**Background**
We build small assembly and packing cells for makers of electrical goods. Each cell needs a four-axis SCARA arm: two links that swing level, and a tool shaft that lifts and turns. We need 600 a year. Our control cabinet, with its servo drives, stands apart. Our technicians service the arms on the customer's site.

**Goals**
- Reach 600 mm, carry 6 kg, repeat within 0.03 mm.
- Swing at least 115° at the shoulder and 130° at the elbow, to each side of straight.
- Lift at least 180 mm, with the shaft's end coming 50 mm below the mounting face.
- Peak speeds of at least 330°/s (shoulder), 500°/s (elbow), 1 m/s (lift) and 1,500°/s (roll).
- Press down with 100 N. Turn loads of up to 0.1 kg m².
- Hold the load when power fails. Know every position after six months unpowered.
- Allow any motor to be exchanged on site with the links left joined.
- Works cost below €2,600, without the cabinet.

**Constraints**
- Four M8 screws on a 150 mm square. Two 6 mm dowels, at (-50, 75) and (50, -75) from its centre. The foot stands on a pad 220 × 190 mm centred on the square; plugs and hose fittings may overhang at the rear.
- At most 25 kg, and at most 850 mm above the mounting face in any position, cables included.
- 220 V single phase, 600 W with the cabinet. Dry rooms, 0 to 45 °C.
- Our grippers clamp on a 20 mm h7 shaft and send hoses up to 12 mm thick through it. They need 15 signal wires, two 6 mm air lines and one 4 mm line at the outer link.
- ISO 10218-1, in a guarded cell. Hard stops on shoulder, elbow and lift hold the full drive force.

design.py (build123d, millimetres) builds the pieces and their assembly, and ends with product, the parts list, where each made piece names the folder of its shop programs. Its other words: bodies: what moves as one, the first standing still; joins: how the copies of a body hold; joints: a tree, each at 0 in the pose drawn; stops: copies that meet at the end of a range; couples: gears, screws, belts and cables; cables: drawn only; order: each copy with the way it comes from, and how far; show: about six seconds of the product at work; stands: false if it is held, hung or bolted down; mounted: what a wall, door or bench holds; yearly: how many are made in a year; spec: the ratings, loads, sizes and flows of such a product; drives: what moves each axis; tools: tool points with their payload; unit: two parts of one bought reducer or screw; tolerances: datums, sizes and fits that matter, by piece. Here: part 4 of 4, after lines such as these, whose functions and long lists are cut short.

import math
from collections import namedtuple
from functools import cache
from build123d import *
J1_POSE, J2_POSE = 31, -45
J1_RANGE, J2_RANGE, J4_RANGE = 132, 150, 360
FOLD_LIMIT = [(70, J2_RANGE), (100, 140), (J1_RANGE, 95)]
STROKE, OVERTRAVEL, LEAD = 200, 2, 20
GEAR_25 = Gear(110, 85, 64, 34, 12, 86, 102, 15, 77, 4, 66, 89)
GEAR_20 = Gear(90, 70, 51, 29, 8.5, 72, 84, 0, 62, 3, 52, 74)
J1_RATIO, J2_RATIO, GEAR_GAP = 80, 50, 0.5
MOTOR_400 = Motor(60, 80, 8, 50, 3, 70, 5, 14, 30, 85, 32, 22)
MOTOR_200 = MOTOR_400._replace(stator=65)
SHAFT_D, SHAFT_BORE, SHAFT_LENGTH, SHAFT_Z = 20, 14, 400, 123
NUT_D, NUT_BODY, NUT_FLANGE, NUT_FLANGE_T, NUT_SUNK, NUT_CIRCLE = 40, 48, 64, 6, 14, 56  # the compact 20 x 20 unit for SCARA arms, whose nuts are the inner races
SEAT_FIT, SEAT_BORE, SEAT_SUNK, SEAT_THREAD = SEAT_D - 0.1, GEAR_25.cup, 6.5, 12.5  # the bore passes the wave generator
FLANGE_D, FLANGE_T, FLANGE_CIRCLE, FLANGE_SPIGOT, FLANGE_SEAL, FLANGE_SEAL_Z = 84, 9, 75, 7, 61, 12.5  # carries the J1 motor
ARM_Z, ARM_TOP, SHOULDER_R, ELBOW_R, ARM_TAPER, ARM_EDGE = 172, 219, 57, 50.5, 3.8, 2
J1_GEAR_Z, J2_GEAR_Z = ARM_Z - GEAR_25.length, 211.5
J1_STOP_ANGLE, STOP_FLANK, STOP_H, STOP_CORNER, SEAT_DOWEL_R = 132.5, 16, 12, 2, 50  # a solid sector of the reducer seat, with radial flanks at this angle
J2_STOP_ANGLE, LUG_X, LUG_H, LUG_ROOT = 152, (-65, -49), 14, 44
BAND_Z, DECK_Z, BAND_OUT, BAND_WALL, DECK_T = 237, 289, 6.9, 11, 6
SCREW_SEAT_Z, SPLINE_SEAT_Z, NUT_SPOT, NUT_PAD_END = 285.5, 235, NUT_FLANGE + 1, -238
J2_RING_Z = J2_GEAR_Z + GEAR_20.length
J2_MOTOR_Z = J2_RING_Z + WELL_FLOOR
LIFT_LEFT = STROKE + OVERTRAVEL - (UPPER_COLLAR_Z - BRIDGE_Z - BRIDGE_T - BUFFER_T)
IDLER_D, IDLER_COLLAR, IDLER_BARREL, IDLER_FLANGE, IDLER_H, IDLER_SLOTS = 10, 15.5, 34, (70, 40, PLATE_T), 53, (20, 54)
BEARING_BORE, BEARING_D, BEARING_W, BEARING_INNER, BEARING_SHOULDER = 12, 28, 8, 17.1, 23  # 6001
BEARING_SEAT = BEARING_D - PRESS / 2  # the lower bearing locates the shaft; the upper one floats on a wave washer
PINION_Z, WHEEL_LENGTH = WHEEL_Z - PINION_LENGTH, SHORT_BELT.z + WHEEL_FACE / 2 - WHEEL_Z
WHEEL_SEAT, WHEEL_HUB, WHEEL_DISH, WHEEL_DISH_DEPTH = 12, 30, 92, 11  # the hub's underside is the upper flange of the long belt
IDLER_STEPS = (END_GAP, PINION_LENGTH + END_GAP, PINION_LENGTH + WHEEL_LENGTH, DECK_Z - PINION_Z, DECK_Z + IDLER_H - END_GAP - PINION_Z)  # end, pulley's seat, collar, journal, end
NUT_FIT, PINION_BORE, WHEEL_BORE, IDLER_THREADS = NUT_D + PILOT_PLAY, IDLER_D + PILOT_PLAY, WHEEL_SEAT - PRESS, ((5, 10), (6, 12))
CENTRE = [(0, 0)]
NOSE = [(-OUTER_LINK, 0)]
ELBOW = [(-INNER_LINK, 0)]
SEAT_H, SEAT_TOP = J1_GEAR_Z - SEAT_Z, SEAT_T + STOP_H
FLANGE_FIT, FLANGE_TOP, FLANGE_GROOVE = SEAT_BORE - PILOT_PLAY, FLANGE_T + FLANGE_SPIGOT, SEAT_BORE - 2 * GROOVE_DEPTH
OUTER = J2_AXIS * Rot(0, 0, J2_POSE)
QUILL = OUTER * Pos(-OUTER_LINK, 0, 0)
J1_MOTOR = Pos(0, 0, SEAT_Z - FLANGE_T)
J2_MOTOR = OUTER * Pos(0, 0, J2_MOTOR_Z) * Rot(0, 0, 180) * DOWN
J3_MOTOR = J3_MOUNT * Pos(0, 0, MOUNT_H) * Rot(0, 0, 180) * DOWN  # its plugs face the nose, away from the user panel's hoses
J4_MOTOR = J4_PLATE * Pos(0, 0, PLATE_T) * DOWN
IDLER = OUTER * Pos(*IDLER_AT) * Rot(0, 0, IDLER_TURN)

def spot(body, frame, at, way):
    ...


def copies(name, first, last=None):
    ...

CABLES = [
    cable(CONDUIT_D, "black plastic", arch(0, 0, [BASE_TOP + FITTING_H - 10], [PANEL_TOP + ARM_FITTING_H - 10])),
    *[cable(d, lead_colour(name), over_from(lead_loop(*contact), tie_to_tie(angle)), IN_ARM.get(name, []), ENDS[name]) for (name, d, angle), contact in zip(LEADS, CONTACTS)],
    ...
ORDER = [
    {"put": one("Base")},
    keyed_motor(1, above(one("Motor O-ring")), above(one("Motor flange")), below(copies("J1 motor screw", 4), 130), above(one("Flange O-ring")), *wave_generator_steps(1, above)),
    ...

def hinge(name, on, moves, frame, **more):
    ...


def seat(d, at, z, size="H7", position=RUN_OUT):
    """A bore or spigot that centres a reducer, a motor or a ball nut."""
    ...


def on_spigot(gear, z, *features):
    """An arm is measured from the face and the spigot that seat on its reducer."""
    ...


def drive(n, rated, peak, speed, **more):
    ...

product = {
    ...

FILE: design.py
    "joints": [
        hinge("J1", "base", "inner arm", Pos(0, 0, ARM_Z - 12), range=[-J1_RANGE - J1_POSE, J1_RANGE - J1_POSE]),
        hinge("J2", "inner arm", "outer arm", OUTER * Pos(0, 0, ARM_TOP + 10), range=[-J2_RANGE - J2_POSE, J2_RANGE - J2_POSE],
              limit_with_J1=[[side * j1 - J1_POSE, side * j2 - J2_POSE] for side in (-1, 1) for j1, j2 in FOLD_LIMIT]),
        hinge("J4", "outer arm", "spline nut", QUILL * Pos(0, 0, SPLINE_SEAT_Z), range=[-J4_RANGE, J4_RANGE]),
        {**hinge("J3", "spline nut", "shaft", QUILL * Pos(0, 0, SPLINE_SEAT_Z), range=[LIFT_LEFT - STROKE, LIFT_LEFT]), "type": "slide"},
        hinge("J1 motor", "base", "J1 rotor", J1_MOTOR),
        hinge("J2 motor", "outer arm", "J2 rotor", J2_MOTOR),
        hinge("screw nut", "outer arm", "screw nut", QUILL * Pos(0, 0, SCREW_SEAT_Z)),
        hinge("J3 motor", "outer arm", "J3 rotor", J3_MOTOR),
        hinge("intermediate", "outer arm", "intermediate shaft", IDLER * Pos(0, 0, DECK_Z + IDLER_H / 2)),
        hinge("J4 motor", "outer arm", "J4 rotor", J4_MOTOR),
    ],
    "stops": [*[{"joint": "J1", "at": side * J1_STOP_ANGLE - J1_POSE, "between": ["Stop dog-1", pad]} for side, pad in zip((1, -1), copies("Buffer pad", 2))],
              *[{"joint": "J2", "at": side * J2_STOP_ANGLE - J2_POSE, "between": ["Outer arm frame-1", "Buffer sleeve-1"]} for side in (1, -1)],
              {"joint": "J3", "at": LIFT_LEFT + OVERTRAVEL, "between": ["Lower collar-1", "Buffer ring-1"]},
              {"joint": "J3", "at": LIFT_LEFT - STROKE - OVERTRAVEL, "between": ["Upper collar-1", "Buffer ring-2"]}],
    "couples": [
        {"follows": "J1 motor", "drive": "J1", "ratio": -J1_RATIO, "between": ["J1 wave generator-1", "J1 flexspline-1"], "unit": True},
        {"follows": "J2 motor", "drive": "J2", "ratio": -(J2_RATIO + 1), "between": ["J2 wave generator-1", "J2 circular spline-1"], "unit": True},  # the motor rides on the flexspline's side
        {"follows": "screw nut", "drive": "J3", "ratio": -360 / LEAD, "between": ["Screw nut-1", "Shaft-1"], "unit": True},  # it also turns once with each turn of J4
        {"follows": "J3 motor", "drive": "screw nut", "between": ["J3 motor pulley-1", "Lift pulley-1"], "belt": "J3 belt-1"},
        {"follows": "intermediate", "drive": "J4", "between": ["Intermediate pinion-1", "Roll pulley-1"], "belt": "J4 long belt-1"},
        {"follows": "J4 motor", "drive": "intermediate", "between": ["J4 motor pulley-1", "Intermediate pulley-1"], "belt": "J4 short belt-1"},
    ],
    "drives": [drive(1, 63, 137, 375), drive(2, 25, 56, 600), drive(3, 125, 370, 1111, brake=True, **{"with": "J4"}), drive(4, 4.23, 12, 2000, brake=True)],
    "tools": [{"on": "Shaft-1", "at": spot("", QUILL, (0, 0, SHAFT_Z), (0, 0, 1))[1], "payload_kg": 6}],
    "cables": CABLES,
    "order": ORDER,
    "show": [
        {"move": {"J1": -55, "J2": -25, "J3": 15}, "seconds": 1.1}, {"move": {"J3": -110}, "seconds": 0.5}, {"move": {"J3": 20}, "seconds": 0.5},
        {"move": {"J1": 80, "J2": 125, "J4": 270}, "seconds": 1.7}, {"move": {"J3": -110}, "seconds": 0.5}, {"move": {"J3": 20, "J4": 180}, "seconds": 0.5},
        {"move": {"J1": 0, "J2": 0, "J3": 0, "J4": 0}, "seconds": 1.2},
    ],
    "stands": False,
    "mounted": ["Base-1"],

    "tolerances": {
        "Reducer seat": {"features": [seat(GEAR_25.spline, CENTRE[0], SEAT_H + 2), seat(SEAT_BORE, CENTRE[0], SEAT_H / 2)]},
        "Motor flange": {"features": [seat(FLANGE_FIT, CENTRE[0], FLANGE_T + 1, "js6"), seat(MOTOR_400.pilot, CENTRE[0], FLANGE_T / 2)]},
        "Inner arm": on_spigot(GEAR_25, ARM_Z, seat(GEAR_20.spline, ELBOW[0], J2_GEAR_Z + 3, position=0.1)),
        "Outer arm frame": on_spigot(GEAR_20, J2_RING_Z, seat(MOTOR_200.pilot, CENTRE[0], J2_MOTOR_Z - 3, position=0.04), seat(NUT_BODY, NOSE[0], SCREW_SEAT_Z - 5, position=0.05)),
        "Lower housing": {"features": [seat(NUT_BODY, NOSE[0], SPLINE_SEAT_Z - 5)]},
        "Bearing housing": {"features": [{"at": [0, 0, BEARING_W / 2], "d": BEARING_SEAT, "size": "JS7"}, {"at": [0, 0, IDLER_H - BEARING_W / 2], "d": BEARING_D, "size": "H7"}]},
        "Intermediate shaft": {"features": [{"at": [0, BEARING_BORE / 2, IDLER_STEPS[4] - 3], "size": "js7"}, {"at": [0, WHEEL_SEAT / 2, IDLER_STEPS[2] - 3], "size": "js7"}]},
        "Intermediate pulley": {"features": [{"at": [0, 0, WHEEL_LENGTH / 2], "d": WHEEL_BORE, "size": "JS7"}]},
    },
    "spec": {"grams": 21000, "volts": 220, "watts": 600, "celsius": [0, 45], "mates": [["Base-1", "holes 150"]], "loads": [{"on": "Shaft-1", "newtons": 100, "way": [0, 0, 1]}]},
}
